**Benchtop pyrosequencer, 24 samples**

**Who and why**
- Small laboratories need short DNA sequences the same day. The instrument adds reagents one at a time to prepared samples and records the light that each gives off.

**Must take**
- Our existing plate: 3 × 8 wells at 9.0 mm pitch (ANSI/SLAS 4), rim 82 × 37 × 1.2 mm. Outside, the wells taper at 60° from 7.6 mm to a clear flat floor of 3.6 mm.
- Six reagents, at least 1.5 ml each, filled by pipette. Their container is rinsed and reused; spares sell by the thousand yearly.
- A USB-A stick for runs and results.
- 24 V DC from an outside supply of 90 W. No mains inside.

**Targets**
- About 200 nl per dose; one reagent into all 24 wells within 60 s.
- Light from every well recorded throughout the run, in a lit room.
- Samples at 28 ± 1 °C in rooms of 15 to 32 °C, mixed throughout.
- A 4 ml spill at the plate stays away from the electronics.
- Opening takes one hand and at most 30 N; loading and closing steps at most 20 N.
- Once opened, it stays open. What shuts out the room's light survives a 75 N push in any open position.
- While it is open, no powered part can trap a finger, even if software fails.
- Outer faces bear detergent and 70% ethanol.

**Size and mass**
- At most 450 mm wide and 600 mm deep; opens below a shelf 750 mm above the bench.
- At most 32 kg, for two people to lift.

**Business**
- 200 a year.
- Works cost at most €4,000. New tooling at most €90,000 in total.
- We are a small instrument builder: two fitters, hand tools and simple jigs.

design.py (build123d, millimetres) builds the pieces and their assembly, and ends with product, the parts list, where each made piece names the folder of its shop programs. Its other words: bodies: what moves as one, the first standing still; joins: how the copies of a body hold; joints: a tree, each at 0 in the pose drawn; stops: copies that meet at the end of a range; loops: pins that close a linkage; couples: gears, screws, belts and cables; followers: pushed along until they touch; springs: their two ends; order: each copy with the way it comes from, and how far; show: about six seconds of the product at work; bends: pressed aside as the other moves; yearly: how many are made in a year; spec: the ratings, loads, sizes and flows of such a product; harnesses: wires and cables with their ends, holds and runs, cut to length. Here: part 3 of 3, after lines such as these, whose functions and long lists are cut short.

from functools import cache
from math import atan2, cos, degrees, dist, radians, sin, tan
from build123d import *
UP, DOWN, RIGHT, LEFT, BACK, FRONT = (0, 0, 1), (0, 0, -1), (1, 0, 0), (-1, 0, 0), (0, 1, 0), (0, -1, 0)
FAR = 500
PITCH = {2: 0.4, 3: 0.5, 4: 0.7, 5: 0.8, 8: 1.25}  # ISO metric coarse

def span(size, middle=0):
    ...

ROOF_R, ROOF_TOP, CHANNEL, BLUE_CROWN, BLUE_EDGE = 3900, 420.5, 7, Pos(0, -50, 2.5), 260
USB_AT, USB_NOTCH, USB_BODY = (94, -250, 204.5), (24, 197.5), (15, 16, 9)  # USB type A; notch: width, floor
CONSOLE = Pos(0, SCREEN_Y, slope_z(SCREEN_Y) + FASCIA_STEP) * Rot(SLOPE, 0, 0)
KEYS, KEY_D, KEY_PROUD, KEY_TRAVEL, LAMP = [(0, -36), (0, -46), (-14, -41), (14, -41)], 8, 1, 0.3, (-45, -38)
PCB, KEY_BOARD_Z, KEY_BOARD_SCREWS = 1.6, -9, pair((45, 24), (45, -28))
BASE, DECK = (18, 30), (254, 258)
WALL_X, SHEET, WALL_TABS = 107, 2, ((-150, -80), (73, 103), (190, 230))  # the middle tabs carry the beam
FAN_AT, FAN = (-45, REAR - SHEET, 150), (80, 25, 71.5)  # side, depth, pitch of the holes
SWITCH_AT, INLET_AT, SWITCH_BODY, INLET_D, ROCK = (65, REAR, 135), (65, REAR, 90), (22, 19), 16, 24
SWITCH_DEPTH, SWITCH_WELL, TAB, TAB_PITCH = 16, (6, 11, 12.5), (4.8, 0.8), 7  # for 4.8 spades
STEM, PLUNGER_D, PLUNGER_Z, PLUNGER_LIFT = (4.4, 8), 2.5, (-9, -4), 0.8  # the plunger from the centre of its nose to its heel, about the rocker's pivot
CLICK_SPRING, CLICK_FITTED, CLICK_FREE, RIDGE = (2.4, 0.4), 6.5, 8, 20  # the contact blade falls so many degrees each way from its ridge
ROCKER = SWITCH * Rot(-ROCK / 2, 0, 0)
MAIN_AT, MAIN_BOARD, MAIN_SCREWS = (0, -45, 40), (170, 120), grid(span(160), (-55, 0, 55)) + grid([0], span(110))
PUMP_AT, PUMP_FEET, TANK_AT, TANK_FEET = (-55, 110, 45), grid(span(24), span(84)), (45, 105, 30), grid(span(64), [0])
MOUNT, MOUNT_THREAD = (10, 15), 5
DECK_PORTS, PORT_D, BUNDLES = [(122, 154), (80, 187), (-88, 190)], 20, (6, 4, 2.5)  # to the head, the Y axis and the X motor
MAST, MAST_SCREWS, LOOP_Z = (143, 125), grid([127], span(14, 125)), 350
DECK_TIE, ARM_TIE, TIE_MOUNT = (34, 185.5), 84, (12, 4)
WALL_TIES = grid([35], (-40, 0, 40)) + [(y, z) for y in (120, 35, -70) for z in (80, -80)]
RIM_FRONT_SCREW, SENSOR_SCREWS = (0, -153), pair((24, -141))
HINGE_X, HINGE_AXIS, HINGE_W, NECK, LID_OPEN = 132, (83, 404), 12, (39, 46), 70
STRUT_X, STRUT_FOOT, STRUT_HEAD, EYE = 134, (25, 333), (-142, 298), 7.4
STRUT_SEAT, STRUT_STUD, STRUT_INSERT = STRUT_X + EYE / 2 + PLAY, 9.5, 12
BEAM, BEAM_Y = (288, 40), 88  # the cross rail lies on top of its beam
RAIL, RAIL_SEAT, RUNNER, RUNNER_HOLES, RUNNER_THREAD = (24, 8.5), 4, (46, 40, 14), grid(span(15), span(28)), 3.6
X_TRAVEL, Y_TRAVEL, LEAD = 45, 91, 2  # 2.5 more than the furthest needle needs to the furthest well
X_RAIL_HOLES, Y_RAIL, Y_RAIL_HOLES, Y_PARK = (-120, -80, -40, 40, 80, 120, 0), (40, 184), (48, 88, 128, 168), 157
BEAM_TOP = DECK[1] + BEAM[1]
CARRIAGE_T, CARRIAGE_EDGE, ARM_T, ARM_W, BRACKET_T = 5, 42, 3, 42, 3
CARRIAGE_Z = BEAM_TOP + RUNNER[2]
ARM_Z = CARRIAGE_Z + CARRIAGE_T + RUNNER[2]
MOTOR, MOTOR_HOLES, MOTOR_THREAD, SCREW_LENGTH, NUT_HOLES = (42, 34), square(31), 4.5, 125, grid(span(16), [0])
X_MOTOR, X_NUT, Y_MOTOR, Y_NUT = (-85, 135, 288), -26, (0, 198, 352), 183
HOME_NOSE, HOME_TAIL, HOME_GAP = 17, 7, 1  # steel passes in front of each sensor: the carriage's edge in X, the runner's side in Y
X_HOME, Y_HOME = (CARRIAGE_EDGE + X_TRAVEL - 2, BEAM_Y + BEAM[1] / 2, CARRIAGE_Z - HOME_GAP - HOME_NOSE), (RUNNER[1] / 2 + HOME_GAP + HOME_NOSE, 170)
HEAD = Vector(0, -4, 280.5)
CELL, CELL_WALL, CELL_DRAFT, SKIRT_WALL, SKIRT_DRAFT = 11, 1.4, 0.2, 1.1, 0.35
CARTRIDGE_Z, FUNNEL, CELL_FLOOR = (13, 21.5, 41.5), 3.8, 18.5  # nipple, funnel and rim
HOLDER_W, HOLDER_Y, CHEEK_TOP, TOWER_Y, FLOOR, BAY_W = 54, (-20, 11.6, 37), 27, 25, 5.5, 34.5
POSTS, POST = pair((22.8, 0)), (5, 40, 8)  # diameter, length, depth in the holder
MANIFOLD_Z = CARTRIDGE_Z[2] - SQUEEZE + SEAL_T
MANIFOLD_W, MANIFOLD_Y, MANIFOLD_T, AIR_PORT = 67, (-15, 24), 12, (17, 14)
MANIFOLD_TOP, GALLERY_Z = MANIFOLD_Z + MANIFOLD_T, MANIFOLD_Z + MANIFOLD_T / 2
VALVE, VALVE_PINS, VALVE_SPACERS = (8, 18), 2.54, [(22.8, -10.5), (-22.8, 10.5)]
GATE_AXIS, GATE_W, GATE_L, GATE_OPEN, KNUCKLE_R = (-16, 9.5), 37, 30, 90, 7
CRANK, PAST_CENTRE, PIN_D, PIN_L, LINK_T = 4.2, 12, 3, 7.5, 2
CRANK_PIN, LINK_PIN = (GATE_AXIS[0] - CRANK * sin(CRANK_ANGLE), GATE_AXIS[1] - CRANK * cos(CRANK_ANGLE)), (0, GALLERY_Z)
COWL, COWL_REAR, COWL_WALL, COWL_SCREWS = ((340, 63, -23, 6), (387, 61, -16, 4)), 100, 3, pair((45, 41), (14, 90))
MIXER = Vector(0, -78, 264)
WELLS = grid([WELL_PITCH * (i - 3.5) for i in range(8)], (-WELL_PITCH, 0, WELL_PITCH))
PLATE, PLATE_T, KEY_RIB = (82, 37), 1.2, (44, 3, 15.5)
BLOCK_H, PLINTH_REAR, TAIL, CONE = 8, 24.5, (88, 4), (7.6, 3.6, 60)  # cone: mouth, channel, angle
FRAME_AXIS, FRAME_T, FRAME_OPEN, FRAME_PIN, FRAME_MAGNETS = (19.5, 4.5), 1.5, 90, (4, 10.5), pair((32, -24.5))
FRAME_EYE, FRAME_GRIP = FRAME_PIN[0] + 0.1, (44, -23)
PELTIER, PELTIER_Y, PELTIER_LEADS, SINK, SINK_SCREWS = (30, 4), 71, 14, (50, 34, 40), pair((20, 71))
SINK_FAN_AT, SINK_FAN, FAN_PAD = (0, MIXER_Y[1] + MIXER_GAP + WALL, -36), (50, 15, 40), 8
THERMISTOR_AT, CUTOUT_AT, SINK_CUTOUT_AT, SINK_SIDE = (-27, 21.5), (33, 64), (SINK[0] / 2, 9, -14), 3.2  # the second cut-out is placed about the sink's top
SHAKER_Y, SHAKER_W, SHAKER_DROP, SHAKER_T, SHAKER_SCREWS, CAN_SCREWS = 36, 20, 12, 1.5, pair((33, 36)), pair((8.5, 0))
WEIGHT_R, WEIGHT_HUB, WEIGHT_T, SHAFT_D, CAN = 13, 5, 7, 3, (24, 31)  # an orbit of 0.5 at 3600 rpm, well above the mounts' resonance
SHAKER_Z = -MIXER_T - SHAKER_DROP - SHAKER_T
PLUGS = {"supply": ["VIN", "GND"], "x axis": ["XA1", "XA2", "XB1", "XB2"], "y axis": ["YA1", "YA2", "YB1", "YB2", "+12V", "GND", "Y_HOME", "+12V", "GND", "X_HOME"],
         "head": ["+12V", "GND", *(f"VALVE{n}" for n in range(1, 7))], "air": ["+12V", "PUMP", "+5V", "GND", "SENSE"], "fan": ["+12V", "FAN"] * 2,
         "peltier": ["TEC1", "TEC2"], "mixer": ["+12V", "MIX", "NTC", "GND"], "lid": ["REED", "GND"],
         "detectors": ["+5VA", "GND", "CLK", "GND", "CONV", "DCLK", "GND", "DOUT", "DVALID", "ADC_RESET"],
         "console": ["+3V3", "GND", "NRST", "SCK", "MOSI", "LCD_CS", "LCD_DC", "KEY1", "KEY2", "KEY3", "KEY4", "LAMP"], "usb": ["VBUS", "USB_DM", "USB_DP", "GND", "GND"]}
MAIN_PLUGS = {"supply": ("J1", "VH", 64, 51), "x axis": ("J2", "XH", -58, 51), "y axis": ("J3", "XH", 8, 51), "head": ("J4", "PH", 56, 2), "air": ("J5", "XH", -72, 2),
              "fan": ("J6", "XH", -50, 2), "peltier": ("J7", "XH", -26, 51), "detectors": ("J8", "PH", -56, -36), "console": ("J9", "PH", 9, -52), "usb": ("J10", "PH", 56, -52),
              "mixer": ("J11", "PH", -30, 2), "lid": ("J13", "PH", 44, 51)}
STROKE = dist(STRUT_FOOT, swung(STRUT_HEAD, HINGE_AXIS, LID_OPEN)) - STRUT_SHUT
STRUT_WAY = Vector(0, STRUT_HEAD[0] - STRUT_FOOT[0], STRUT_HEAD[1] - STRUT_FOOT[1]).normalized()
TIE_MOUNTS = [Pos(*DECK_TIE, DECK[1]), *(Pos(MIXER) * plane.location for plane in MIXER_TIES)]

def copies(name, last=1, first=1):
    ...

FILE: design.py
def made(name, material, finish, **more):
    return {name: {"folder": name.lower().replace(" ", "_"), "material": material, "finish": finish, **more}}


def bought(name, what, finish=None, material=None, grams=None, **more):
    return {name: {key: value for key, value in {"bought": what, "finish": finish, "material": material, "grams": grams, **more}.items() if value}}


def thread(male, d, start, end):
    return {"male": male, "d": d, "pitch": PITCH.get(d, 1), "from": list(start), "to": list(end)}


def nuts(d, points, z0, z1):
    return [thread(False, d, (x, y, z0), (x, y, z1)) for x, y in points]


def stud(d, length):
    return [thread(True, d, (0, 0, 0), (0, 0, -length))]


def spacer(name, length):
    return bought(name, f"hex spacer M3 x {length:g}, male-female", "nickel", "brass C360", threads=stud(3, 5) + nuts(3, [(0, 0)], length, length - 7))


def put(names, way=UP, travel=FAR, **more):
    return {"put": [names] if isinstance(names, str) else names, "from": list(way), "travel": travel, **more}


def led(names, *moves):
    return {"put": [names] if isinstance(names, str) else names, "path": [list(move) for move in moves]}


def group(name, first, *steps):
    return {"group": name, "steps": [{"put": [first]}, *steps]}


def joint(name, kind, on, at, axis, limits=None, **more):
    return {"name": name, "type": kind, "on": on, "moves": name, "at": list(at), "axis": list(axis), **({"range": list(limits)} if limits else {}), **more}


def each(names, other, how):
    return [[name, other, how] for name in names]


def wall_nuts(n):
    return copies("Base nut", 4 * n, 4 * n - 3), copies("Deck nut", 4 * n, 4 * n - 3), copies("Back nut", 2 * n, 2 * n - 1)


PU, ALU, STEEL, SOFT_ALU, STAINLESS = "cast polyurethane", "aluminium 6061-T6", "steel DC01", "aluminium 5052-H32", "stainless steel 304"
SILVER, BLACK, ANODISED = "#d9dbe0 paint", "#1c1d20 paint", "black anodised"
CONSOLE_UP = tuple(Plane(CONSOLE).z_dir)
CONSOLE_DOWN = tuple(-Plane(CONSOLE).z_dir)
TURNS = 360 / LEAD
LID_UP = {"lid": LID_OPEN}
GROMMETS = ["Grommet-1", "Y grommet-1", "X grommet-1"]
SWITCH_UNIT = f"snap-in rocker switch 10 A, 5 N, with compression spring {CLICK_SPRING[1]} x {CLICK_SPRING[0]} x {CLICK_FREE}, 3.1 N/mm"
SWITCH_PIECES = {"Power switch": ("black plastic", "PA6", 8), "Rocker": ("black plastic", "PA6", 1), "Rocker plunger": ("silver", "brass C360"),
                 "Rocker spring": ("stainless steel", STAINLESS), "Contact blade": ("silver", "brass C260"), "Switch contact": ("silver", "brass C260")}


def on_head(x, y, z):
    return list(HEAD + Vector(x, y, z))


def on_mixer(x, y, z):
    return list(MIXER + Vector(x, y, z))


def on_console(x, y, z):
    return list((CONSOLE * Pos(x, y, z)).position)


def on_rocker(z):
    return list((ROCKER * Pos(0, 0, z)).position)


def act(name, joint, start, end, grip, at, by, curve):
    return {"act": name, "joint": joint, "from": start, "to": end, "grip": grip, "at": list(at), "hold": "Base plate-1", "by": by, "curve": curve, "source": "worked"}


LID_EDGE, LID_BROW = (0, -185, BLUE_EDGE), (0, -160, 407)
GATE_TIP, GATE_FACE = (on_head(0, y, GATE_AXIS[1] + GATE_L - 1.5) for y in (HOLDER_Y[0] - 3, HOLDER_Y[0] - 0.5))
FRAME_EDGE, FRAME_BAR = on_mixer(0, FRAME_GRIP[1] + 0.5, BLOCK_H + PLATE_T), on_mixer(0, FRAME_GRIP[1] + 2, BLOCK_H + PLATE_T + FRAME_T)
LID_BY = ["Gas spring tube-1", *copies("Rim magnet", 2), ["Lid seal-1", "Waist-1"]]
GATE_PINS = [rub for n in (1, 2) for rub in (["Gate-1", f"Gate pivot-{n}"], [f"Link-{n}", f"Link pin-{n}"])]  # they rub under the seal's load
GATE_BY = [*copies("Lift spring", 2), ["Seal-1", "Cartridge-1"], *GATE_PINS]
ACTS = [
    act("switch on", "rocker", 0, ROCK, "Rocker-1", Vector(SWITCH_AT) + (0, 5.8, 4.5), ["Rocker spring-1", ["Rocker plunger-1", "Contact blade-1"]], [[0, 5], [7, 4.4], [ROCK / 2, 1.2], [17, -1.8], [ROCK, -2.5]]),
    act("raise lid", "lid", 0, LID_OPEN, "Lid panel-1", LID_EDGE, LID_BY, [[0, 20], [2, 3], [10, 0], [45, -1.5], [LID_OPEN, -2]]),
    act("open gate", "gate", 0, GATE_OPEN, "Gate-1", GATE_TIP, GATE_BY, [[0, 11.5], [PAST_CENTRE, 4.5], [35, -6.5], [50, -0.6], [GATE_OPEN, -0.6]]),
    act("slide cartridge in", "cartridge", 50, 0, "Cartridge-1", on_head(0, HOLDER_Y[0] + 3, CARTRIDGE_Z[2] - 8), [["Cartridge-1", "Cartridge holder-1"]], [[50, 0.02], [0, 0.02]]),
    act("shut gate", "gate", GATE_OPEN, 0, "Gate-1", GATE_FACE, GATE_BY, [[GATE_OPEN, 0.8], [50, 0.9], [32, 13], [PAST_CENTRE, 4.5], [0, -3]]),
    act("open plate frame", "plate frame", 0, FRAME_OPEN, "Plate frame-1", FRAME_EDGE, copies("Frame magnet", 2), [[0, 12], [3, 1.7], [10, 0.2], [FRAME_OPEN, 0]]),
    act("seat plate", "plate", 40, 0, "Well plate-1", on_mixer(0, 0, BLOCK_H + PLATE_T / 2), [["Well plate-1", "Heating block-1"]], [[40, -0.03], [0, -0.03]]),
    act("shut plate frame", "plate frame", FRAME_OPEN, 0, "Plate frame-1", FRAME_BAR, copies("Frame magnet", 2), [[FRAME_OPEN, 0.03], [10, -0.2], [3, -1.8], [0, -13]]),
    act("lower lid", "lid", LID_OPEN, 0, "Lid panel-1", LID_BROW, LID_BY, [[LID_OPEN, 5.5], [45, 5], [20, 4], [2, -1], [0, -23]]),
    {"act": "insert stick", "mate": "USB stick", "hold": "Base plate-1", "at": list(USB_AT), "by": ["the socket's springs"], "curve": [[0, 0], [3, 15], [11, 10]], "source": "worked"},
    act("key press", "key 1", 0, KEY_TRAVEL, "Key-1", on_console(*KEYS[0], KEY_PROUD), ["snap dome"], [[0, 0], [0.15, 2.5], [0.25, 1.3], [KEY_TRAVEL, 3]]),
]


def lead(unit, at, out, by="lead", **more):
    return {"on": unit, "by": by, "at": list(at), "out": list(out), **more}


def tie(on, at, along):
    return {"tie": on, "at": list(at), "along": list(along)}


def fork(at, along):
    return {"at": list(at), "along": list(along)}


def tied(*via):
    return {"via": list(via), "cover": "ties"}


def wall_tie(side, n):
    y, z = WALL_TIES[n]
    return tie(f"Frame wall-{1 if side > 0 else 2}", (side * (WALL_X - SHEET - 2.5), y, (BASE[1] + DECK[0]) / 2 + z), FRONT)


def mount_tie(n, bundle):
    mount = Plane(TIE_MOUNTS[n - 1])
    return tie(f"Tie mount-{n}", mount.from_local_coords((0, 0, TIE_MOUNT[1] + bundle / 2)), mount.x_dir)


def port(grommet, n):
    return {"by": grommet, "at": [*DECK_PORTS[n], sum(DECK) / 2], "along": list(DOWN), "after": grommet}


def harness(name, ends, holds, runs, *shares, wires=(), **more):
    """The pins of the main board's plug go in turn to the shares: (the far ends' pins, wire size, amps)."""
    colours = ("brown", "orange", "yellow", "green", "blue", "violet", "grey", "white")
    far = [(pin, size, amps) for pins, size, amps in shares for pin in pins]
    laid = [[net, f"main.{n}", pin, f"{size} {'black' if net == 'GND' else 'red' if net[0] == '+' else colours[n % 8]}", amps]
            for n, (net, (pin, size, amps)) in enumerate(zip(PLUGS[name], far), 1)]
    main = {"board": "Main board-1", "ref": MAIN_PLUGS[name][0], "keyed": "by its label"}
    return {"name": name.capitalize(), "after": "Back screw-1", "ends": {"main": main, **ends}, "holds": holds, "runs": runs, "wires": laid + list(wires), **more}


def pins(end, count):
    return [f"{end}.{n}" for n in range(1, count + 1)]


def hose(start, end):
    return [{"kind": "PU hose 4x2.5", "d": 4, "from": start, "to": end}]


def on_tank(x, y, z):
    return Vector(TANK_AT) + Vector(x, y, z)


def on_pump(x, y, z):
    return Vector(PUMP_AT) + Vector(x, y, z)


HARNESSES = [
    harness("supply", {"inlet": lead("Power inlet-1", Vector(INLET_AT) - (0, 16, 0), FRONT, "solder", row=list(RIGHT), pitch=4.2),
                       "switch": lead("Power switch-1", Vector(SWITCH_AT) - (0, SWITCH_DEPTH, 0), FRONT, "spade 4.8", row=list(UP), pitch=TAB_PITCH)},
            {"y": fork((85, 165, 108), FRONT), "wall": wall_tie(1, 0)},
            [["inlet", 72, "y"], ["switch", 68, "y"], ["y", 215, [90, 110, 50], "wall", 88, [90, 8, 95], "main"]],
            (["switch.2", "inlet.2"], "AWG18", 3), wires=[["24V", "inlet.1", "switch.1", "AWG18 red", 3]]),
    harness("x axis", {"motor": lead("Stepper motor-1", Vector(X_MOTOR) + (-27, MOTOR[0] / 2, 0), BACK)},
            {"port": port("X grommet-1", 2), "top": wall_tie(-1, 3), "wall": wall_tie(-1, 2)},
            [["motor", 60, "port"], tied("port", 85, [-91, 175, 228], "top", 100, "wall", 160, [-80, 6, 140], "main")], (pins("motor", 4), "AWG26", 0.2)),
    harness("y axis", {"motor": lead("Stepper motor-2", Vector(Y_MOTOR) + (10, 27, -MOTOR[0] / 2), DOWN), "home": lead("Home sensor-2", (Y_HOME[0] + HOME_TAIL, Y_HOME[1], CARRIAGE_Z + CARRIAGE_T + 3.5), RIGHT),
                       "xhome": lead("Home sensor-1", Vector(X_HOME) + (0, 3.5, -HOME_TAIL), DOWN)},
            {"carriage": tie("Carriage-1", (*DECK_TIE, CARRIAGE_Z - 2), LEFT), "deck": mount_tie(1, 4), "port": port("Y grommet-1", 1), "top": wall_tie(1, 3), "wall": wall_tie(1, 2)},
            [["motor", 95, [25, 218, 312], [55, 198, 308], "carriage"], ["home", 62, [62, 174, 319], [60, 186, 312], "carriage"],
             {"via": ["carriage", 150, [-26, DECK_TIE[1], 287], "deck"], "cover": "braid"}, ["deck", 62, [68, 187, 274], "port"], ["xhome", 115, [85, 135, 266], [82, 175, 277], "port"],
             tied("port", 88, [86, 175, 228], "top", 100, "wall", 185, [60, 6, 150], "main")],
            (pins("motor", 4), "AWG26 flex", 0.2), (pins("home", 3) + pins("xhome", 3), "AWG26 flex", 0.02)),
    harness("head", {"valves": {"board": "Valve board-1", "ref": "J1"}, "elbow": lead("Air elbow-1", on_head(AIR_PORT[0], AIR_PORT[1] + 11, MANIFOLD_TOP + 7.5), BACK, "fitting"),
                     "tank": lead("Air reservoir-1", on_tank(0, 40, 58), UP, "fitting")},
            {"arm": tie("Arm-1", (ARM_W / 2 + 2 * ARM_T + 3.6, ARM_TIE, LOOP_Z), BACK), "mast": tie("Cable mast-1", (MAST[0] - 3.6, MAST[1], LOOP_Z), BACK),
             "port": port("Grommet-1", 0), "y": fork((92, 145, 165), LEFT), "wall": wall_tie(1, 1)},
            [["valves", 72, [22, 55, 360], "arm"], ["elbow", 70, [30, 48, 347], "arm"], {"via": ["arm", 270, [45, 175, LOOP_Z], [90, 205, LOOP_Z], [132, 175, LOOP_Z], "mast"], "cover": "braid"},
             tied("mast", 145, [136, 100, 330], [128, 125, 298], "port", 105, [122, 154, 215], [116, 150, 178], "y"),
             ["y", 105, [55, 145, 135], "tank"], ["y", 125, [85, 100, 148], "wall", 155, [85, -20, 125], "main"]],
            (pins("valves", 8), "AWG26 flex", 0.25), cables=hose("tank", "elbow")),

    harness("air", {"pump": lead("Air pump-1", on_pump(0, 36, 26), BACK), "sensor": lead("Pressure sensor-1", on_tank(0, 79, 26), BACK)},
            {"y": fork((-75, 175, 92), (-1, -0.5, 0.5)), "wall": wall_tie(-1, 0)},
            [["pump", 45, "y"], ["sensor", 150, [25, 205, 62], [-30, 195, 75], "y"], ["y", 155, [-96, 130, 108], [-98, 80, 108], "wall", 125, [-85, -25, 95], "main"]],
            (pins("pump", 2), "AWG24", 0.35), (pins("sensor", 3), "AWG26", 0.01)),
    {"name": "Pump hose", "after": "Pressure sensor-1", "cables": hose("pump", "tank"), "runs": [["pump", 115, [0, 85, 100], [30, 70, 116], "tank"]],
     "ends": {"pump": lead("Air pump-1", on_pump(24, -20, 41), RIGHT, "fitting"), "tank": lead("Air reservoir-1", on_tank(0, -40, 58), UP, "fitting")}},
    harness("fan", {"fan": lead("Fan-1", Vector(FAN_AT) + (-36, -FAN[1], -22), FRONT),
                    "sink": lead("Sink fan-1", Vector(on_mixer(*SINK_FAN_AT)) + (-SINK_FAN[0] / 2, SINK_FAN[1] / 2, 0), LEFT)},
            {"wall": wall_tie(-1, 1), "y": fork((-68, -18, 125), (0.2, -0.3, -1))},
            [["fan", 260, [-35, 130, 150], "wall", 80, "y"], ["sink", 140, [-58, 25, 205], "y"], ["y", 85, "main"]], (pins("fan", 2) + pins("sink", 2), "AWG26", 0.13)),
    harness("peltier", {"module": lead("Peltier module-1", on_mixer(0, PELTIER_Y + PELTIER[0] / 2 + 5.2, -8), DOWN, row=list(RIGHT), pitch=PELTIER_LEADS),
                        "cutout": lead("Thermal cut-out-1", on_mixer(*CUTOUT_AT, -14), DOWN), "sink": lead("Sink cut-out-1", Vector(on_mixer(14, PELTIER_Y, -PELTIER[1])) + SINK_CUTOUT_AT, RIGHT)},
            {"mixer": mount_tie(2, 4.6), "wall": wall_tie(1, 5)},
            [["module", 70, on_mixer(18, 93, -26), on_mixer(31, 82, -27), "mixer"], ["cutout", 25, "mixer"], ["sink", 44, on_mixer(44, 72, -24), "mixer"],
             {"via": ["mixer", 130, [60, -5, 200], "wall", 270, [70, 50, 190], "main"], "cover": "twisted"}],
            (["cutout.1", "module.2"], "AWG22 flex", 1.3),
            wires=[["TEC_LINK", "cutout.2", "sink.1", "AWG22 flex red", 1.3], ["TEC_SAFE", "sink.2", "module.1", "AWG22 flex red", 1.3]]),
    harness("mixer", {"motor": lead("Mixer motor-1", on_mixer(0, SHAKER_Y, SHAKER_Z - CAN[1]), DOWN), "ntc": lead("Thermistor-1", on_mixer(*THERMISTOR_AT, -10), DOWN)},
            {"mixer": mount_tie(3, 2.4), "wall": wall_tie(-1, 5)},
            [["motor", 60, on_mixer(-24, 46, -52), "mixer"], ["ntc", 60, "mixer"], tied("mixer", 115, [-65, 8, 212], "wall", 225, [-70, 45, 180], "main")],
            (pins("motor", 2), "AWG26 flex", 0.25), (pins("ntc", 2), "AWG26 flex", 0.01)),
    harness("lid", {"reed": lead("Lid sensor-1", (0, SENSOR_SCREWS[0][1], DECK[0] - 8), DOWN)}, {"wall": wall_tie(1, 7)},
            [{"via": ["reed", 150, "wall", 215, "main"], "cover": "twisted"}], (pins("reed", 2), "AWG26", 0.01)),
    harness("detectors", {"board": {"board": "Detector board-1", "ref": "J1"}}, {"mixer": mount_tie(4, 4), "wall": wall_tie(-1, 7)},
            [["board", 34, "mixer"], {"via": ["mixer", 105, [-75, -98, 228], "wall", 205, "main"], "cover": "braid"}], (pins("board", 10), "AWG28 flex", 0.07)),
    # Console and socket are plugged with the waist held 120 above its place
    harness("console", {"board": {"board": "Key board-1", "ref": "J1"}}, {}, [tied("board", 340, [-45, -175, 140], [-25, -135, 90], "main")], (pins("board", 12), "AWG28", 0.15)),
    harness("usb", {"socket": lead("USB socket-1", Vector(USB_AT) + (0, USB_BODY[1], 0), BACK, "JST PH 5", row=list(RIGHT))}, {}, [["socket", 340, [85, -190, 195], [75, -180, 90], [65, -130, 110], "main"]],
            cables=[{"kind": "screened USB cable", "d": 4, "from": "main", "to": "socket",
                     "cores": [[net, str(n), str(n), colour, 0.5] for n, (net, colour) in enumerate(zip(PLUGS["usb"], ("red", "white", "green", "black", "grey")), 1)]}]),  # pin 5 takes the screen
]

product = {
    "name": "Benchtop pyrosequencer, 24 wells",
    "yearly": 200,
    "pieces": {
        **made("Lid", PU, SILVER, inside=BLACK), **made("Lid panel", PU, "#2f62ad paint"), **made("Rear cover", PU, SILVER, inside=BLACK),
        **made("Waist", PU, SILVER), **made("Front panel", PU, SILVER), **made("Right panel", PU, SILVER), **made("Left panel", PU, SILVER),
        **made("Chamber frame", PU, BLACK), **made("Head cover", PU, "#2a2a2c paint"), **made("Surround", PU, BLACK),
        **made("Keypad foil", "PET", "#eef0f5 plastic"), **made("Mixer boot", "rubber EPDM", "black rubber"),
        **{name: piece for seal in ("Lid", "Seam", "Cover", "Deck") for name, piece in made(f"{seal} seal", "foam", "black rubber").items()},
        **made("Light guide", "borosilicate glass 3.3", "clear"), **made("Detector cover", ALU, "aluminium"),
        **made("Base plate", "mild steel S235", "zinc steel"), **made("Frame wall", STEEL, "zinc steel"), **made("Back panel", STEEL, SILVER),
        **made("Deck", SOFT_ALU, ANODISED), **made("Strut bracket", "mild steel S235", "nickel"),
        **made("Cable mast", STEEL, "zinc steel"), **made("Beam", ALU, ANODISED), **made("Motor bracket", SOFT_ALU, ANODISED), **made("Carriage", "mild steel S235", "blackened steel"), **made("Arm", SOFT_ALU, ANODISED),
        **made("Cartridge holder", ALU, ANODISED), **made("Gate", ALU, ANODISED), **made("Manifold", ALU, ANODISED), **made("Shield", SOFT_ALU, ANODISED),
        **made("Link", STEEL, "blackened steel"), **made("Link pin", "stainless steel 303", "stainless steel"), **made("Frame pin", "stainless steel 303", "stainless steel"),
        **made("Lift spring", STAINLESS, "stainless steel"), **made("Seal", "rubber EPDM", "black rubber"), **made("Cartridge", "PP medical", "#3a3b40 plastic"),
        **made("Heating block", ALU, ANODISED, inside="aluminium"), **made("Mixer plate", "PET", "black plastic"), **made("Plate frame", "structural steel S355", BLACK),
        **made("Heat sink", "aluminium 6063-T6", "aluminium"), **made("Shaker bracket", SOFT_ALU, "aluminium"), **made("Unbalance weight", "brass C360", "brass"),
        **{name: piece for board in ("Main", "Detector", "Valve", "Key") for name, piece in made(f"{board} board", "FR4", "green plastic").items()},
        **{name: {"bought": size} for size, names in {
            "ISO4762 M3x6": ["Arm screw"], "ISO4762 M3x8": ["Nut screw"], "ISO4762 M3x10": ["Reservoir screw", "Holder screw"],
            "ISO4762 M3x16": ["Wall screw"], "ISO4762 M4x8": ["Y rail screw"], "ISO4762 M4x10": ["X rail screw"], "ISO4762 M4x12": ["Beam screw", "Wall foot screw"],
            "ISO7380 M3x6": ["Board screw", "Shield screw", "Valve board screw"], "ISO7380 M3x8": ["Deck screw", "Head cover screw"], "ISO7380 M3x12": ["Home sensor screw"],
            "ISO7380 M4x6": ["Back screw", "Mast screw"], "ISO7380 M4x8": ["Bracket screw", "Waist screw"], "ISO7380 M4x12": ["Lid sensor screw"],
            "ISO7380 M4x14": ["Rim screw"], "ISO7380 M4x35": ["Fan screw"], "ISO7380 M4x40": ["Strut bracket screw"], "ISO10642 M3x8": ["Carriage screw"], "ISO4026 M4x4": ["Gallery plug"],
            "TAPPING 2.9x8": ["Key board screw"], "TAPPING 3.5x9.5": ["Cup screw"], "TAPPING 3.5x16": ["Lid screw"], "ISO7089 M4": ["Strut bracket washer"],
            "TAPPING 3.5x13": ["Surround screw", "Panel top screw", "Rear cover screw", "Lid panel screw"], "TAPPING 3.5x22": ["Panel screw", "Sink fan screw"],
            "CLINCH M3": ["Base nut", "Deck nut"], "CLINCH M4": ["Back nut"], "ISO10511 M4": ["Fan nut", "Strut bracket nut"], "ISO7040 M5": ["Strut nut"], "DIN137 M3": ["Sink washer"],
            "ISO2338 5x40": ["Guide post"], "ISO2338 3x12": ["Gate pivot"], "INSERT M3x4": ["Block insert"]}.items() for name in names},
        **{name: {"bought": f"{size} with locking patch"} for size, names in {
            "ISO4762 M2x4": ["Mixer motor screw"], "ISO4762 M3x12": ["Shaker screw"], "ISO4762 M3x16": ["Detector screw"], "ISO4026 M3x4": ["Set screw"],
            "ISO7380 M3x8": ["Block screw", "Magnet screw"]}.items() for name in names},
        **{name: {"bought": f"{size} with locking fluid"} for size, names in {  # they run in freely, so that the rubber mounts aren't wound up
            "ISO4762 M4x16": ["Pump mount screw"], "ISO7380 M4x8": ["Pump screw"], "ISO7380 M4x10": ["Mount screw", "Mixer screw"]}.items() for name in names},
        **{name: piece for axis, length in (("X", 6), ("Y", 8)) for name, piece in bought(
            f"{axis} motor screw", f"flanged button screw M3 x {length}", "stainless steel", STAINLESS, threads=stud(3, length)).items()},
        **bought("Tie mount", "self-adhesive cable tie mount 12 x 12", "black plastic", "PA6"),
        **bought("Sink screw", "ISO7380 M3x12 with locking patch", "stainless steel", STAINLESS),  # stainless, so that little heat runs back to the block
        **spacer("Board spacer", MAIN_AT[2] - BASE[1]), **spacer("Valve board spacer", VALVE[1]), **spacer("Cover spacer", COWL[1][0] - COWL_WALL - ARM_Z - ARM_T),
        **bought("Foot", "levelling foot 28, M8 stud, rubber pad", "#4d5566 plastic", "PA6", 22, threads=[thread(True, 8, (0, 0, BASE[0]), (0, 0, BASE[1] - 1))]),
        **{name: piece for mount in ("Pump mount", "Mixer mount") for name, piece in bought(
            mount, "rubber buffer mount 10 x 15, two M4 inserts", "black rubber", "rubber NR", 4, threads=nuts(4, [(0, 0)], 0, MOUNT_THREAD) + nuts(4, [(0, 0)], MOUNT[1], MOUNT[1] - MOUNT_THREAD)).items()},
        **bought("Air pump", "diaphragm pump 12 V 4 W, 1 bar, with check valve", "grey plastic", "PA6", 140, threads=[thread(False, 5, (-16, -20, 41), (-10, -20, 41))]),
        **bought("Air filter", "inlet air filter 5 micron, M5", "white plastic", "PP", 3, threads=stud(5, 5)),
        **bought("Air reservoir", "air reservoir 0.15 l, 10 bar, two barbs and two M5 ports", "stainless steel", STAINLESS, 230, threads=[thread(False, 5, (0, 55 * end, 26), (0, 49 * end, 26)) for end in (1, -1)]),
        **bought("Air bleed", "bleed orifice 0.1 mm, M5", "brass", "brass C360", 3, threads=stud(5, 5)),
        **bought("Pressure sensor", "pressure sensor 0 to 2 bar, 5 V, M5", "stainless steel", STAINLESS, 18, threads=stud(5, 5)),
        **bought("Fan", "fan 80 x 25, 12 V 1.5 W", "black plastic", "PBT-GF30", 80), **bought("Sink fan", "fan 50 x 15, 12 V 1.2 W", "black plastic", "PBT-GF30", 25),
        **{name: piece for part, looks in SWITCH_PIECES.items() for name, piece in bought(part, SWITCH_UNIT, *looks).items()},
        **bought("Power inlet", "DC panel socket 24 V 7.5 A, M16", "black plastic", "PA6", 10, threads=stud(INLET_D, 10)),
        **bought("Inlet nut", "ring nut M16 x 1", "nickel", "brass C360", threads=nuts(INLET_D, [(0, 0)], 0, 3)),
        **{name: piece for grommet, bore in zip(("Grommet", "Y grommet", "X grommet"), BUNDLES) for name, piece in bought(
            grommet, f"split grommet {bore} for a hole of {PORT_D}", "black rubber", "rubber").items()},
        **bought("Lid sensor", "reed sensor with leads", "black plastic", "PA6", 8, threads=nuts(4, [(x, 0) for x, _ in SENSOR_SCREWS], 0, -8)),
        **bought("Home sensor", "inductive sensor 12 V, NPN, range 2.5 mm, with leads", "#d8b21a plastic", "PBT-GF30", 4),
        **bought("Peltier module", "Peltier module 30 x 30, 24 V 30 W", "white plastic", "ceramic Al2O3", 14),
        **bought("Thermistor", "thermistor 10k, M3 stud", "brass", "brass C360", 2, threads=stud(3, 4)),
        **bought("Thermal cut-out", "thermostat cut-out 60 C 3 A, M3 stud", "black plastic", "PBT-GF30", 3, threads=stud(3, 4)),
        **bought("Sink cut-out", "thermostat cut-out 70 C 3 A, M3 stud", "black plastic", "PBT-GF30", 3, threads=stud(3, 4)),
        **bought("Mixer motor", "DC motor 24 x 31, 12 V 3 W, ball bearings", "zinc steel", STEEL, 55, threads=nuts(2, CAN_SCREWS, 0, -3.5)),
        **bought("Mixer motor shaft", "DC motor 24 x 31, 12 V 3 W, ball bearings", "stainless steel", STAINLESS),
        **bought("Frame magnet", "pot magnet 8 x 4.5, 13 N, with M3 bush", "nickel", "magnet NdFeB", threads=nuts(3, [(0, 0)], 0, 6)),
        **bought("Frame bush", "nylon spacer 4.3 x 7 x 3", "black plastic", "PA6"),
        **bought("Well plate", "sequencing plate, 24 wells at 9", "clear", "PS medical", prop=True),
        **bought("X rail", "ball rail MGW12C x 288", "stainless steel", "stainless steel 420"), **bought("Y rail", "ball rail MGW12C x 144", "stainless steel", "stainless steel 420"),
        **{name: piece for axis, length in (("X", 288), ("Y", 144)) for name, piece in bought(
            f"{axis} runner", f"ball rail MGW12C x {length}", "stainless steel", "stainless steel 420", threads=nuts(3, RUNNER_HOLES, RUNNER[2], RUNNER[2] - RUNNER_THREAD)).items()},
        **bought("Buffer", "buffer stop 7 x 9, M3 stud", "black plastic", "TPU", threads=stud(3, 4)),
        **bought("Stepper motor", "stepper motor NEMA 17, 0.4 A 30 ohm, 10 W, with lead screw Tr8x2", "blackened steel", STEEL, 230, threads=nuts(3, MOTOR_HOLES, 0, -MOTOR_THREAD)),
        **bought("Lead screw", "stepper motor NEMA 17, 0.4 A 30 ohm, 10 W, with lead screw Tr8x2", "stainless steel", STAINLESS,
                 threads=[{**thread(True, 8, (0, 0, 32), (0, 0, SCREW_LENGTH + 27.9)), "pitch": 2}]),
        **bought("Lead nut", "flanged nut Tr8x2", "brass", "brass C360", threads=[{**thread(False, 8, (0, 0, 0), (0, 0, 15)), "pitch": 2}]),
        **bought("Solenoid valve", "plug-in 3/2 solenoid valve 12 V 0.5 W, with O-rings", "stainless steel", STAINLESS, 4),
        **bought("Air elbow", "swivel elbow M5, barb for hose 4x2.5", "nickel", "brass C360", threads=stud(5, 3.5)),
        **bought("Needle", "dispensing needle, bore 0.1, hub 1.5 with collar", "stainless steel", "stainless steel 316"),
        **bought("Display", "colour TFT display 3.5 inch, SPI, 3.3 V 0.4 W", "#10161f plastic", "soda-lime glass", 40),
        **bought("Key switch", "tactile switch 6 x 6, 2.5 N, round cap", "black plastic", "PA6"), **bought("Key", "tactile switch 6 x 6, 2.5 N, round cap", "#c3d2ee plastic", "PA6"),
        **bought("Light pipe", "light pipe 3 x 7", "clear", "PC"), **bought("USB socket", "USB-A panel socket with a JST PH header", "black plastic", "PBT-GF30", 6),
        **bought("Rim magnet", "block magnet 20 x 5 x 5", "nickel", "magnet NdFeB"), **bought("Lid magnet", "block magnet 20 x 5 x 5", "nickel", "magnet NdFeB"),
        **bought("Hinge cup", "concealed swan-neck hinge", "nickel", "zinc", 45), **bought("Hinge arm", "concealed swan-neck hinge", "nickel", STEEL, 85),
        **bought("Gas spring rod", "gas spring 25 N, stroke 110, with eyes", "chrome", "steel C45", 25), **bought("Gas spring tube", "gas spring 25 N, stroke 110, with eyes", BLACK, STEEL, 40),
        **bought("Strut insert", "knurled bond-in bush 6 x 12, M5", "brass", "brass C360", threads=nuts(5, [(0, 0)], 0, -STRUT_INSERT)),
        **bought("Strut screw", "shoulder screw 6 x 8, M5, with locking patch", "nickel", "steel C45", threads=stud(5, STRUT_STUD)),
    },
    "bodies": {
        "frame": ["Base plate-1"],  # mixer and pump shake on their rubber mounts
        "lid": ["Lid-1", "Lid seal-1", "Lid panel-1", "Strut insert-1", "Strut screw-2", *copies("Lid panel screw", 4), *copies("Lid magnet", 3), *copies("Lid screw", 4), *copies("Hinge arm", 2)],
        "strut rod": ["Gas spring rod-1"], "strut tube": ["Gas spring tube-1"],
        "x screw": ["Lead screw-1"], "y screw": ["Lead screw-2"],
        "carriage": ["Carriage-1", "X runner-1", "Y rail-1", "Stepper motor-2", "Lead nut-1", "Home sensor-2", "Home sensor screw-2", *copies("Buffer", 4, 3),
                     *copies("Carriage screw", 4), *copies("Y rail screw", 4), *copies("Y motor screw", 4), *copies("Nut screw", 2)],
        "head": ["Arm-1", "Y runner-1", "Lead nut-2", "Cartridge holder-1", "Shield-1", "Head cover-1", *copies("Nut screw", 4, 3), *copies("Arm screw", 4), *copies("Shield screw", 4),
                 *copies("Cover spacer", 4), *copies("Head cover screw", 4), *(c for name in ("Holder screw", "Guide post", "Lift spring", "Gate pivot") for c in copies(name, 2))],
        "gate": ["Gate-1", *copies("Link pin", 2)], "links": copies("Link", 2),
        "manifold": ["Manifold-1", "Seal-1", "Air elbow-1", "Valve board-1", *copies("Link pin", 4, 3), *copies("Gallery plug", 5), *copies("Solenoid valve", 6),
                     *copies("Valve board spacer", 2), *copies("Valve board screw", 2)],
        "cartridge": ["Cartridge-1", *copies("Needle", 6)],
        "plate frame": ["Plate frame-1"], "plate": ["Well plate-1"],
        "unbalance": ["Mixer motor shaft-1", "Unbalance weight-1", "Set screw-1"],
        "rocker": ["Rocker-1", "Rocker spring-1"], "plunger": ["Rocker plunger-1"], **{f"key {n}": [f"Key-{n}"] for n in range(1, 5)},
    },
    "joins": [
        *each(copies("Guide post", 2) + copies("Gate pivot", 2), "Cartridge holder-1", "press"), *each(copies("Link pin", 2), "Gate-1", "press"),
        *each(copies("Link pin", 4, 3), "Manifold-1", "press"), *each(copies("Solenoid valve", 6), "Valve board-1", "solder"),
        *each(copies("Needle", 6), "Cartridge-1", "overmould"), *each(copies("Frame pin", 2), "Heating block-1", "press"), ["Block insert-1", "Mixer plate-1", "press"],  # the insert is melted in
        *(join for n in (1, 2) for nuts_of_kind in wall_nuts(n) for join in each(nuts_of_kind, f"Frame wall-{n}", "press")),
        *each(copies("Lid magnet", 3) + ["Strut insert-1"], "Lid-1", "glue"), *each(copies("Rim magnet", 2), "Chamber frame-1", "glue"),
        *each(copies("Key switch", 4) + ["Display-1"], "Key board-1", "solder"), *each(["Keypad foil-1", "USB socket-1"], "Waist-1", "glue"),
        ["Lid seal-1", "Lid-1", "glue"], *each(["Cover seal-1", "Seam seal-1"], "Rear cover-1", "glue"), *each(["Deck seal-1", "Tie mount-1"], "Deck-1", "glue"),
        *each(copies("Tie mount", 3, 2), "Heat sink-1", "glue"), ["Tie mount-4", "Detector cover-1", "glue"], ["Keypad foil-1", "Display-1", "glue"],
        *each(copies("Light guide", len(WELLS)), "Heating block-1", "glue"), *each(["Mixer plate-1", "Surround-1"], "Mixer boot-1", "glue"),
        *each(GROMMETS, "Deck-1", "snap"), ["Seal-1", "Manifold-1", "glue"], ["Light pipe-1", "Waist-1", "glue"], ["Power switch-1", "Back panel-1", "snap"],
        *each(copies("Gallery plug", 5), "Manifold-1", "glue"),  # thread sealant, which a key undoes
    ],
    "joints": [
        joint("lid", "hinge", "frame", (0, *HINGE_AXIS), LEFT, (0, LID_OPEN), holds_by=["Gas spring tube-1", "Gas spring rod-1"]),
        joint("strut rod", "hinge", "frame", (STRUT_X, *STRUT_FOOT), LEFT),
        joint("strut tube", "slide", "strut rod", (STRUT_X, *STRUT_FOOT), STRUT_WAY, (0, STROKE)),
        joint("x screw", "hinge", "frame", X_MOTOR, LEFT, span(2 * X_TRAVEL * TURNS)),
        joint("carriage", "slide", "frame", (0, BEAM_Y, BEAM_TOP), RIGHT, span(2 * X_TRAVEL)),
        joint("y screw", "hinge", "carriage", Y_MOTOR, BACK, (0, Y_TRAVEL * TURNS)),
        joint("head", "slide", "carriage", (0, Y_PARK, ARM_Z), FRONT, (0, Y_TRAVEL)),
        joint("gate", "hinge", "head", on_head(0, *GATE_AXIS), RIGHT, (0, GATE_OPEN), after=LID_UP),
        joint("links", "hinge", "gate", on_head(0, *CRANK_PIN), RIGHT),
        joint("manifold", "slide", "head", on_head(0, *LINK_PIN), UP),
        joint("cartridge", "slide", "head", on_head(0, 0, CARTRIDGE_Z[1]), FRONT, (0, 50), comes_out=True, after={**LID_UP, "gate": GATE_OPEN}),
        joint("plate frame", "hinge", "frame", on_mixer(0, *FRAME_AXIS), LEFT, (0, FRAME_OPEN), after=LID_UP, holds_by="hand"),  # two magnets hold it shut, its weight holds it open
        joint("plate", "slide", "frame", on_mixer(0, 0, BLOCK_H), UP, (0, 40), comes_out=True, after={**LID_UP, "plate frame": FRAME_OPEN}, holds_by="hand"),
        joint("unbalance", "hinge", "frame", on_mixer(0, SHAKER_Y, SHAKER_Z), UP),
        joint("rocker", "hinge", "frame", SWITCH_AT, RIGHT, (0, ROCK), holds_by=["Rocker plunger-1", "Contact blade-1"]),
        joint("plunger", "slide", "rocker", on_rocker(PLUNGER_Z[1]), Plane(ROCKER).z_dir, (0, PLUNGER_LIFT)),
        *(joint(f"key {n}", "slide", "frame", on_console(x, y, KEY_BOARD_Z), CONSOLE_DOWN, (0, KEY_TRAVEL), holds_by=[f"Key-{n}", f"Key switch-{n}"]) for n, (x, y) in enumerate(KEYS, 1)),
    ],
    "stops": [{"joint": name, "at": value, "between": [a, b]} for name, value, a, b in (
        ("lid", 0, "Lid-1", "Chamber frame-1"), ("lid", LID_OPEN, "Gas spring tube-1", "Gas spring rod-1"),
        ("carriage", X_TRAVEL, "X runner-1", "Buffer-1"), ("carriage", -X_TRAVEL, "X runner-1", "Buffer-2"),
        ("head", Y_TRAVEL, "Y runner-1", "Buffer-3"), ("head", 0, "Y runner-1", "Buffer-4"),
        ("gate", 0, "Gate-1", "Cartridge holder-1"), ("gate", GATE_OPEN, "Gate-1", "Shield-1"),
        ("plate", 0, "Well plate-1", "Heating block-1"), ("plate frame", 0, "Plate frame-1", "Well plate-1"), ("plate frame", FRAME_OPEN, "Plate frame-1", "Mixer plate-1"),
        *(("rocker", end, "Rocker-1", "Power switch-1") for end in (0, ROCK)),
        *((f"key {n}", end, f"Key-{n}", f"Key switch-{n}") for n in range(1, 5) for end in (0, KEY_TRAVEL)))],
    "loops": [{"between": ["strut tube", "lid"], "at": [STRUT_X, *STRUT_HEAD], "axis": list(RIGHT)},
              {"between": ["links", "manifold"], "at": on_head(0, *LINK_PIN), "axis": list(RIGHT)}],
    "couples": [{"follows": slide, "drive": screw, "ratio": 1 / TURNS, "between": [f"Lead nut-{n}", f"Lead screw-{n}"]}
                for n, slide, screw in ((1, "carriage", "x screw"), (2, "head", "y screw"))],
    "followers": [{"joint": "plunger", "between": ["Rocker plunger-1", "Contact blade-1"], "toward": -1}],
    "bends": [["Seal-1", "Cartridge-1"], ["Lid seal-1", "Waist-1"], ["Seam seal-1", "Lid-1"]],
    "springs": [{"copy": f"Lift spring-{n}", "from": ["head", on_head(x, y, CHEEK_TOP)], "to": ["manifold", on_head(x, y, MANIFOLD_Z)]} for n, (x, y) in enumerate(POSTS, 1)]
               + [{"copy": "Rocker spring-1", "from": ["plunger", on_rocker(PLUNGER_Z[1])], "to": ["rocker", on_rocker(PLUNGER_Z[1] + CLICK_FITTED)]}],
    "order": [
        {"put": ["Base plate-1"]}, put(copies("Foot", 4), DOWN),
        put(copies("Board spacer", 8)), put("Main board-1"), put(copies("Board screw", 8)),
        put(copies("Pump mount", 4)), put(copies("Pump mount screw", 4), DOWN), put("Air pump-1"), put(copies("Pump screw", 4)), put("Air filter-1", LEFT),
        put("Air reservoir-1"), put(copies("Reservoir screw", 2)), put("Pressure sensor-1", BACK), put("Air bleed-1", FRONT, 15),
        *(group(f"wall {n}", f"Frame wall-{n}", *(put(names, way, 20) for names, way in zip(wall_nuts(n), (UP, DOWN, FRONT)))) for n in (1, 2)),
        put("@wall 1"), put("@wall 2"), put(copies("Wall screw", 8), DOWN), led("Wall foot screw-1", (0, 0, 20), (60, 0, 0)), led("Wall foot screw-2", (0, 0, 20), (-60, 0, 0)),
        group("shaker", "Shaker bracket-1", put(["Mixer motor-1", "Mixer motor shaft-1"], DOWN), put(copies("Mixer motor screw", 2)), put("Unbalance weight-1"), put("Set screw-1", FRONT)),
        group("block", "Heating block-1", put(copies("Light guide", len(WELLS)), DOWN)),
        group("mixer", "Mixer plate-1", put("Mixer boot-1"), put("Block insert-1"), put("@block"), put("Block screw-1"),
              put("Peltier module-1", DOWN), put("Heat sink-1", DOWN), put(copies("Sink washer", 2)), put(copies("Sink screw", 2)),
              put(["Thermistor-1", "Thermal cut-out-1", "Detector board-1"], DOWN), put("Detector cover-1", DOWN), put(copies("Detector screw", 4), DOWN),
              put("@shaker", DOWN), put(copies("Shaker screw", 2), DOWN), put(["Sink cut-out-1", "Tie mount-2"], RIGHT), put("Tie mount-3", LEFT), put("Tie mount-4", DOWN),
              put(copies("Frame magnet", 2) + copies("Frame bush", 2)), put(copies("Magnet screw", 2), DOWN),
              put("Well plate-1"), put("Plate frame-1"), put("Frame pin-1", RIGHT), put("Frame pin-2", LEFT)),  # the user loads plate and cartridge, with frame and gate open
        group("deck", "Deck-1", put(["Deck seal-1", "Tie mount-1"]), put("Lid sensor-1", DOWN), put(copies("Lid sensor screw", 2)), put("Surround-1"), put(copies("Surround screw", 4), DOWN),
              put("Sink fan-1", BACK), put(copies("Sink fan screw", 4), BACK),
              put(copies("Mixer mount", 4)), put(copies("Mount screw", 4), DOWN), put("@mixer"), put(copies("Mixer screw", 4)), put("Beam-1"), put("Beam screw-1", DOWN)),
        put("@deck"), put(copies("Deck screw", 8)), led("Beam screw-2", (0, 0, -20), (60, 0, 0)), led("Beam screw-3", (0, 0, -20), (-60, 0, 0)),
        put(["X rail-1", "X runner-1"]), put(copies("X rail screw", 6)), put("X rail screw-7", aside={"X runner-1": [40, 0, 0]}), put([*copies("Buffer", 2), "Home sensor-1"]), put("Home sensor screw-1", BACK),
        put(["Motor bracket-1", "Cable mast-1"]), put(copies("Bracket screw", 2) + copies("Mast screw", 2)),
        group("carriage", "Carriage-1", put("Lead nut-1", RIGHT), put(copies("Nut screw", 2), RIGHT)),
        put("@carriage"), put(copies("Carriage screw", 4)), put(["Stepper motor-1", "Lead screw-1"], LEFT), put(copies("X motor screw", 4), RIGHT, 20),
        put(["Y rail-1", "Y runner-1"]), put(copies("Y rail screw", 3)), put("Y rail screw-4", aside={"Y runner-1": [0, -50, 0]}),
        put([*copies("Buffer", 4, 3), "Home sensor-2"]), put("Home sensor screw-2"),
        put(["Stepper motor-2", "Lead screw-2"], BACK), put(copies("Y motor screw", 4), FRONT),
        group("arm", "Arm-1", put("Lead nut-2", FRONT), put(copies("Nut screw", 4, 3), FRONT)), put("@arm", FRONT), put(copies("Arm screw", 4)),
        group("manifold", "Manifold-1", put(copies("Gallery plug", 3)[::2], RIGHT), put(copies("Gallery plug", 4)[1::2], LEFT), put("Gallery plug-5", BACK), put("Seal-1", DOWN),
              put(["Air elbow-1", *copies("Valve board spacer", 2)])),
        group("cartridge", "Cartridge-1", put(copies("Needle", 6))),  # one shot, with the needles standing in the mould
        group("dispenser", "Cartridge holder-1", put(copies("Guide post", 2)), put(copies("Lift spring", 2)), put("@cartridge", FRONT), put("@manifold"), put("Gate-1", FRONT),
              put("Gate pivot-1", RIGHT), put("Gate pivot-2", LEFT), put("Link-1", RIGHT), put("Link-2", LEFT),
              put(["Link pin-1", "Link pin-3"], RIGHT), put(["Link pin-2", "Link pin-4"], LEFT), put("Shield-1", DOWN), put(copies("Shield screw", 4), DOWN)),
        put("@dispenser", FRONT), put(copies("Holder screw", 2)), put(copies("Solenoid valve", 6)), put("Valve board-1"), put(copies("Valve board screw", 2)),
        group("back", "Back panel-1", put("Fan-1", FRONT), put(copies("Fan screw", 4), BACK), put(copies("Fan nut", 4), FRONT),
              put([f"{name}-1" for name in SWITCH_PIECES], BACK), put("Power inlet-1", BACK), put("Inlet nut-1", FRONT)),
        put("@back", BACK), put(copies("Back screw", 4), BACK),
        put(GROMMETS), put(copies("Cover spacer", 4)), put("Head cover-1"), put(copies("Head cover screw", 4)),
        put("Front panel-1", FRONT), put("Right panel-1", RIGHT), put("Left panel-1", LEFT), put(copies("Panel screw", 8), DOWN), put(copies("Panel top screw", 2)),
        group("keys", "Key board-1", put("Display-1", CONSOLE_UP), *(put([f"Key switch-{n}", f"Key-{n}"], CONSOLE_UP) for n in range(1, 5))),
        group("waist", "Waist-1", led("@keys", Vector(CONSOLE_DOWN) * 10, (0, 60, 0), (0, 0, -200)), put(copies("Key board screw", 4), CONSOLE_DOWN, 10),
              put("Light pipe-1", CONSOLE_UP), put("Keypad foil-1", CONSOLE_UP), put("USB socket-1", FRONT)),
        put("@waist"), put(copies("Waist screw", 2)),
        group("portal", "Chamber frame-1", put(copies("Rim magnet", 2), DOWN), *(led([f"Hinge cup-{n}", f"Hinge arm-{n}"], (0, 0, -58), (20 * way, 0, 0), (0, 300, 0)) for n, way in ((1, 1), (2, -1))),
              put(copies("Cup screw", 4), FRONT), led("Strut bracket-1", (0, -10, 0), (-40, 0, 0), (0, -30, 0), (0, 0, 200)), put(copies("Strut bracket screw", 2), FRONT),
              put(copies("Strut bracket washer", 2), BACK), put(copies("Strut bracket nut", 2), BACK),
              led(["Gas spring rod-1", "Gas spring tube-1"], (-40, 0, 0), (0, 0, 200)), put("Strut screw-1", LEFT, 40), led("Strut nut-1", (7.5, 0, 0), (0, 0, 200))),
        put("@portal"), led(copies("Rim screw", 2), (0, 0, 16), (-40, -10, 0), (0, 0, 200)), led(copies("Rim screw", 5, 3), (0, 0, 16), (40, -10, 0), (0, 0, 200)),
        group("lid", "Lid-1", put("Lid panel-1", (0, -1, 1)), put(copies("Lid panel screw", 2), DOWN), put(copies("Lid panel screw", 4, 3), BACK), put(copies("Lid magnet", 3), DOWN), put("Strut insert-1", LEFT, 30),
              put("Lid seal-1", DOWN)),
        put("@lid"), put(copies("Lid screw", 4), DOWN, 20), led("Strut screw-2", (-30, 0, 0), (0, 0, 35), (0, 285, 0), (0, 0, 150)),  # these are driven with the lid raised
        group("rear cover", "Rear cover-1", put("Cover seal-1", DOWN), put("Seam seal-1", FRONT)), put("@rear cover"), put(copies("Rear cover screw", 2), BACK),
    ],
    "harnesses": HARNESSES,
    "spec": {
        "size": [390, 525, 420], "grams": 28000, "volts": 24, "watts": 70, "bar": 1, "rpm": 3600, "range_c": [15, 32],
        "mates": [["Heating block-1", "pitch 9"]], "wetted": ["Cartridge-1", "Well plate-1", *copies("Needle", 6)], "meets": ["water", "ethanol"],
        "work": [{"drive": screw, "by": "motor", "out": slide, "travel": travel, "newtons": 10, "rated": 100} for screw, slide, travel in (("x screw", "carriage", 2 * X_TRAVEL), ("y screw", "head", Y_TRAVEL))],
        "loads": [{"in": "Manifold-1", "bar": 1}, {"joint": "lid", "newtons": 75}, {"joint": "gate", "newtons": 50}],
        "flows": [{"of": "air", "bar": 1, "in": on_head(AIR_PORT[0], AIR_PORT[1] + 10, MANIFOLD_TOP + 7.5), "out": on_head(-CELL - 6, -CELL / 2, GALLERY_Z), "bore": 1}],  # on from there through a valve to its cell
        "acts": ACTS,
    },
    "show": [
        {"move": {"rocker": ROCK}, "seconds": 0.2}, {"light": True, "seconds": 0.3}, {"move": {"lid": LID_OPEN}, "seconds": 1}, {"move": {"gate": GATE_OPEN, "plate frame": FRAME_OPEN}, "seconds": 0.6}, {"move": {"gate": 0, "plate frame": 0}, "seconds": 0.6},
        {"move": {"y screw": 77.5 * TURNS, "x screw": -31.5 * TURNS}, "seconds": 1}, {"move": {"x screw": 31.5 * TURNS, "unbalance": 2880}, "seconds": 1.5, "steady": True},
        {"move": {"y screw": 0, "x screw": 0}, "seconds": 0.8}, {"move": {"lid": 0}, "seconds": 0.8},
    ],
}
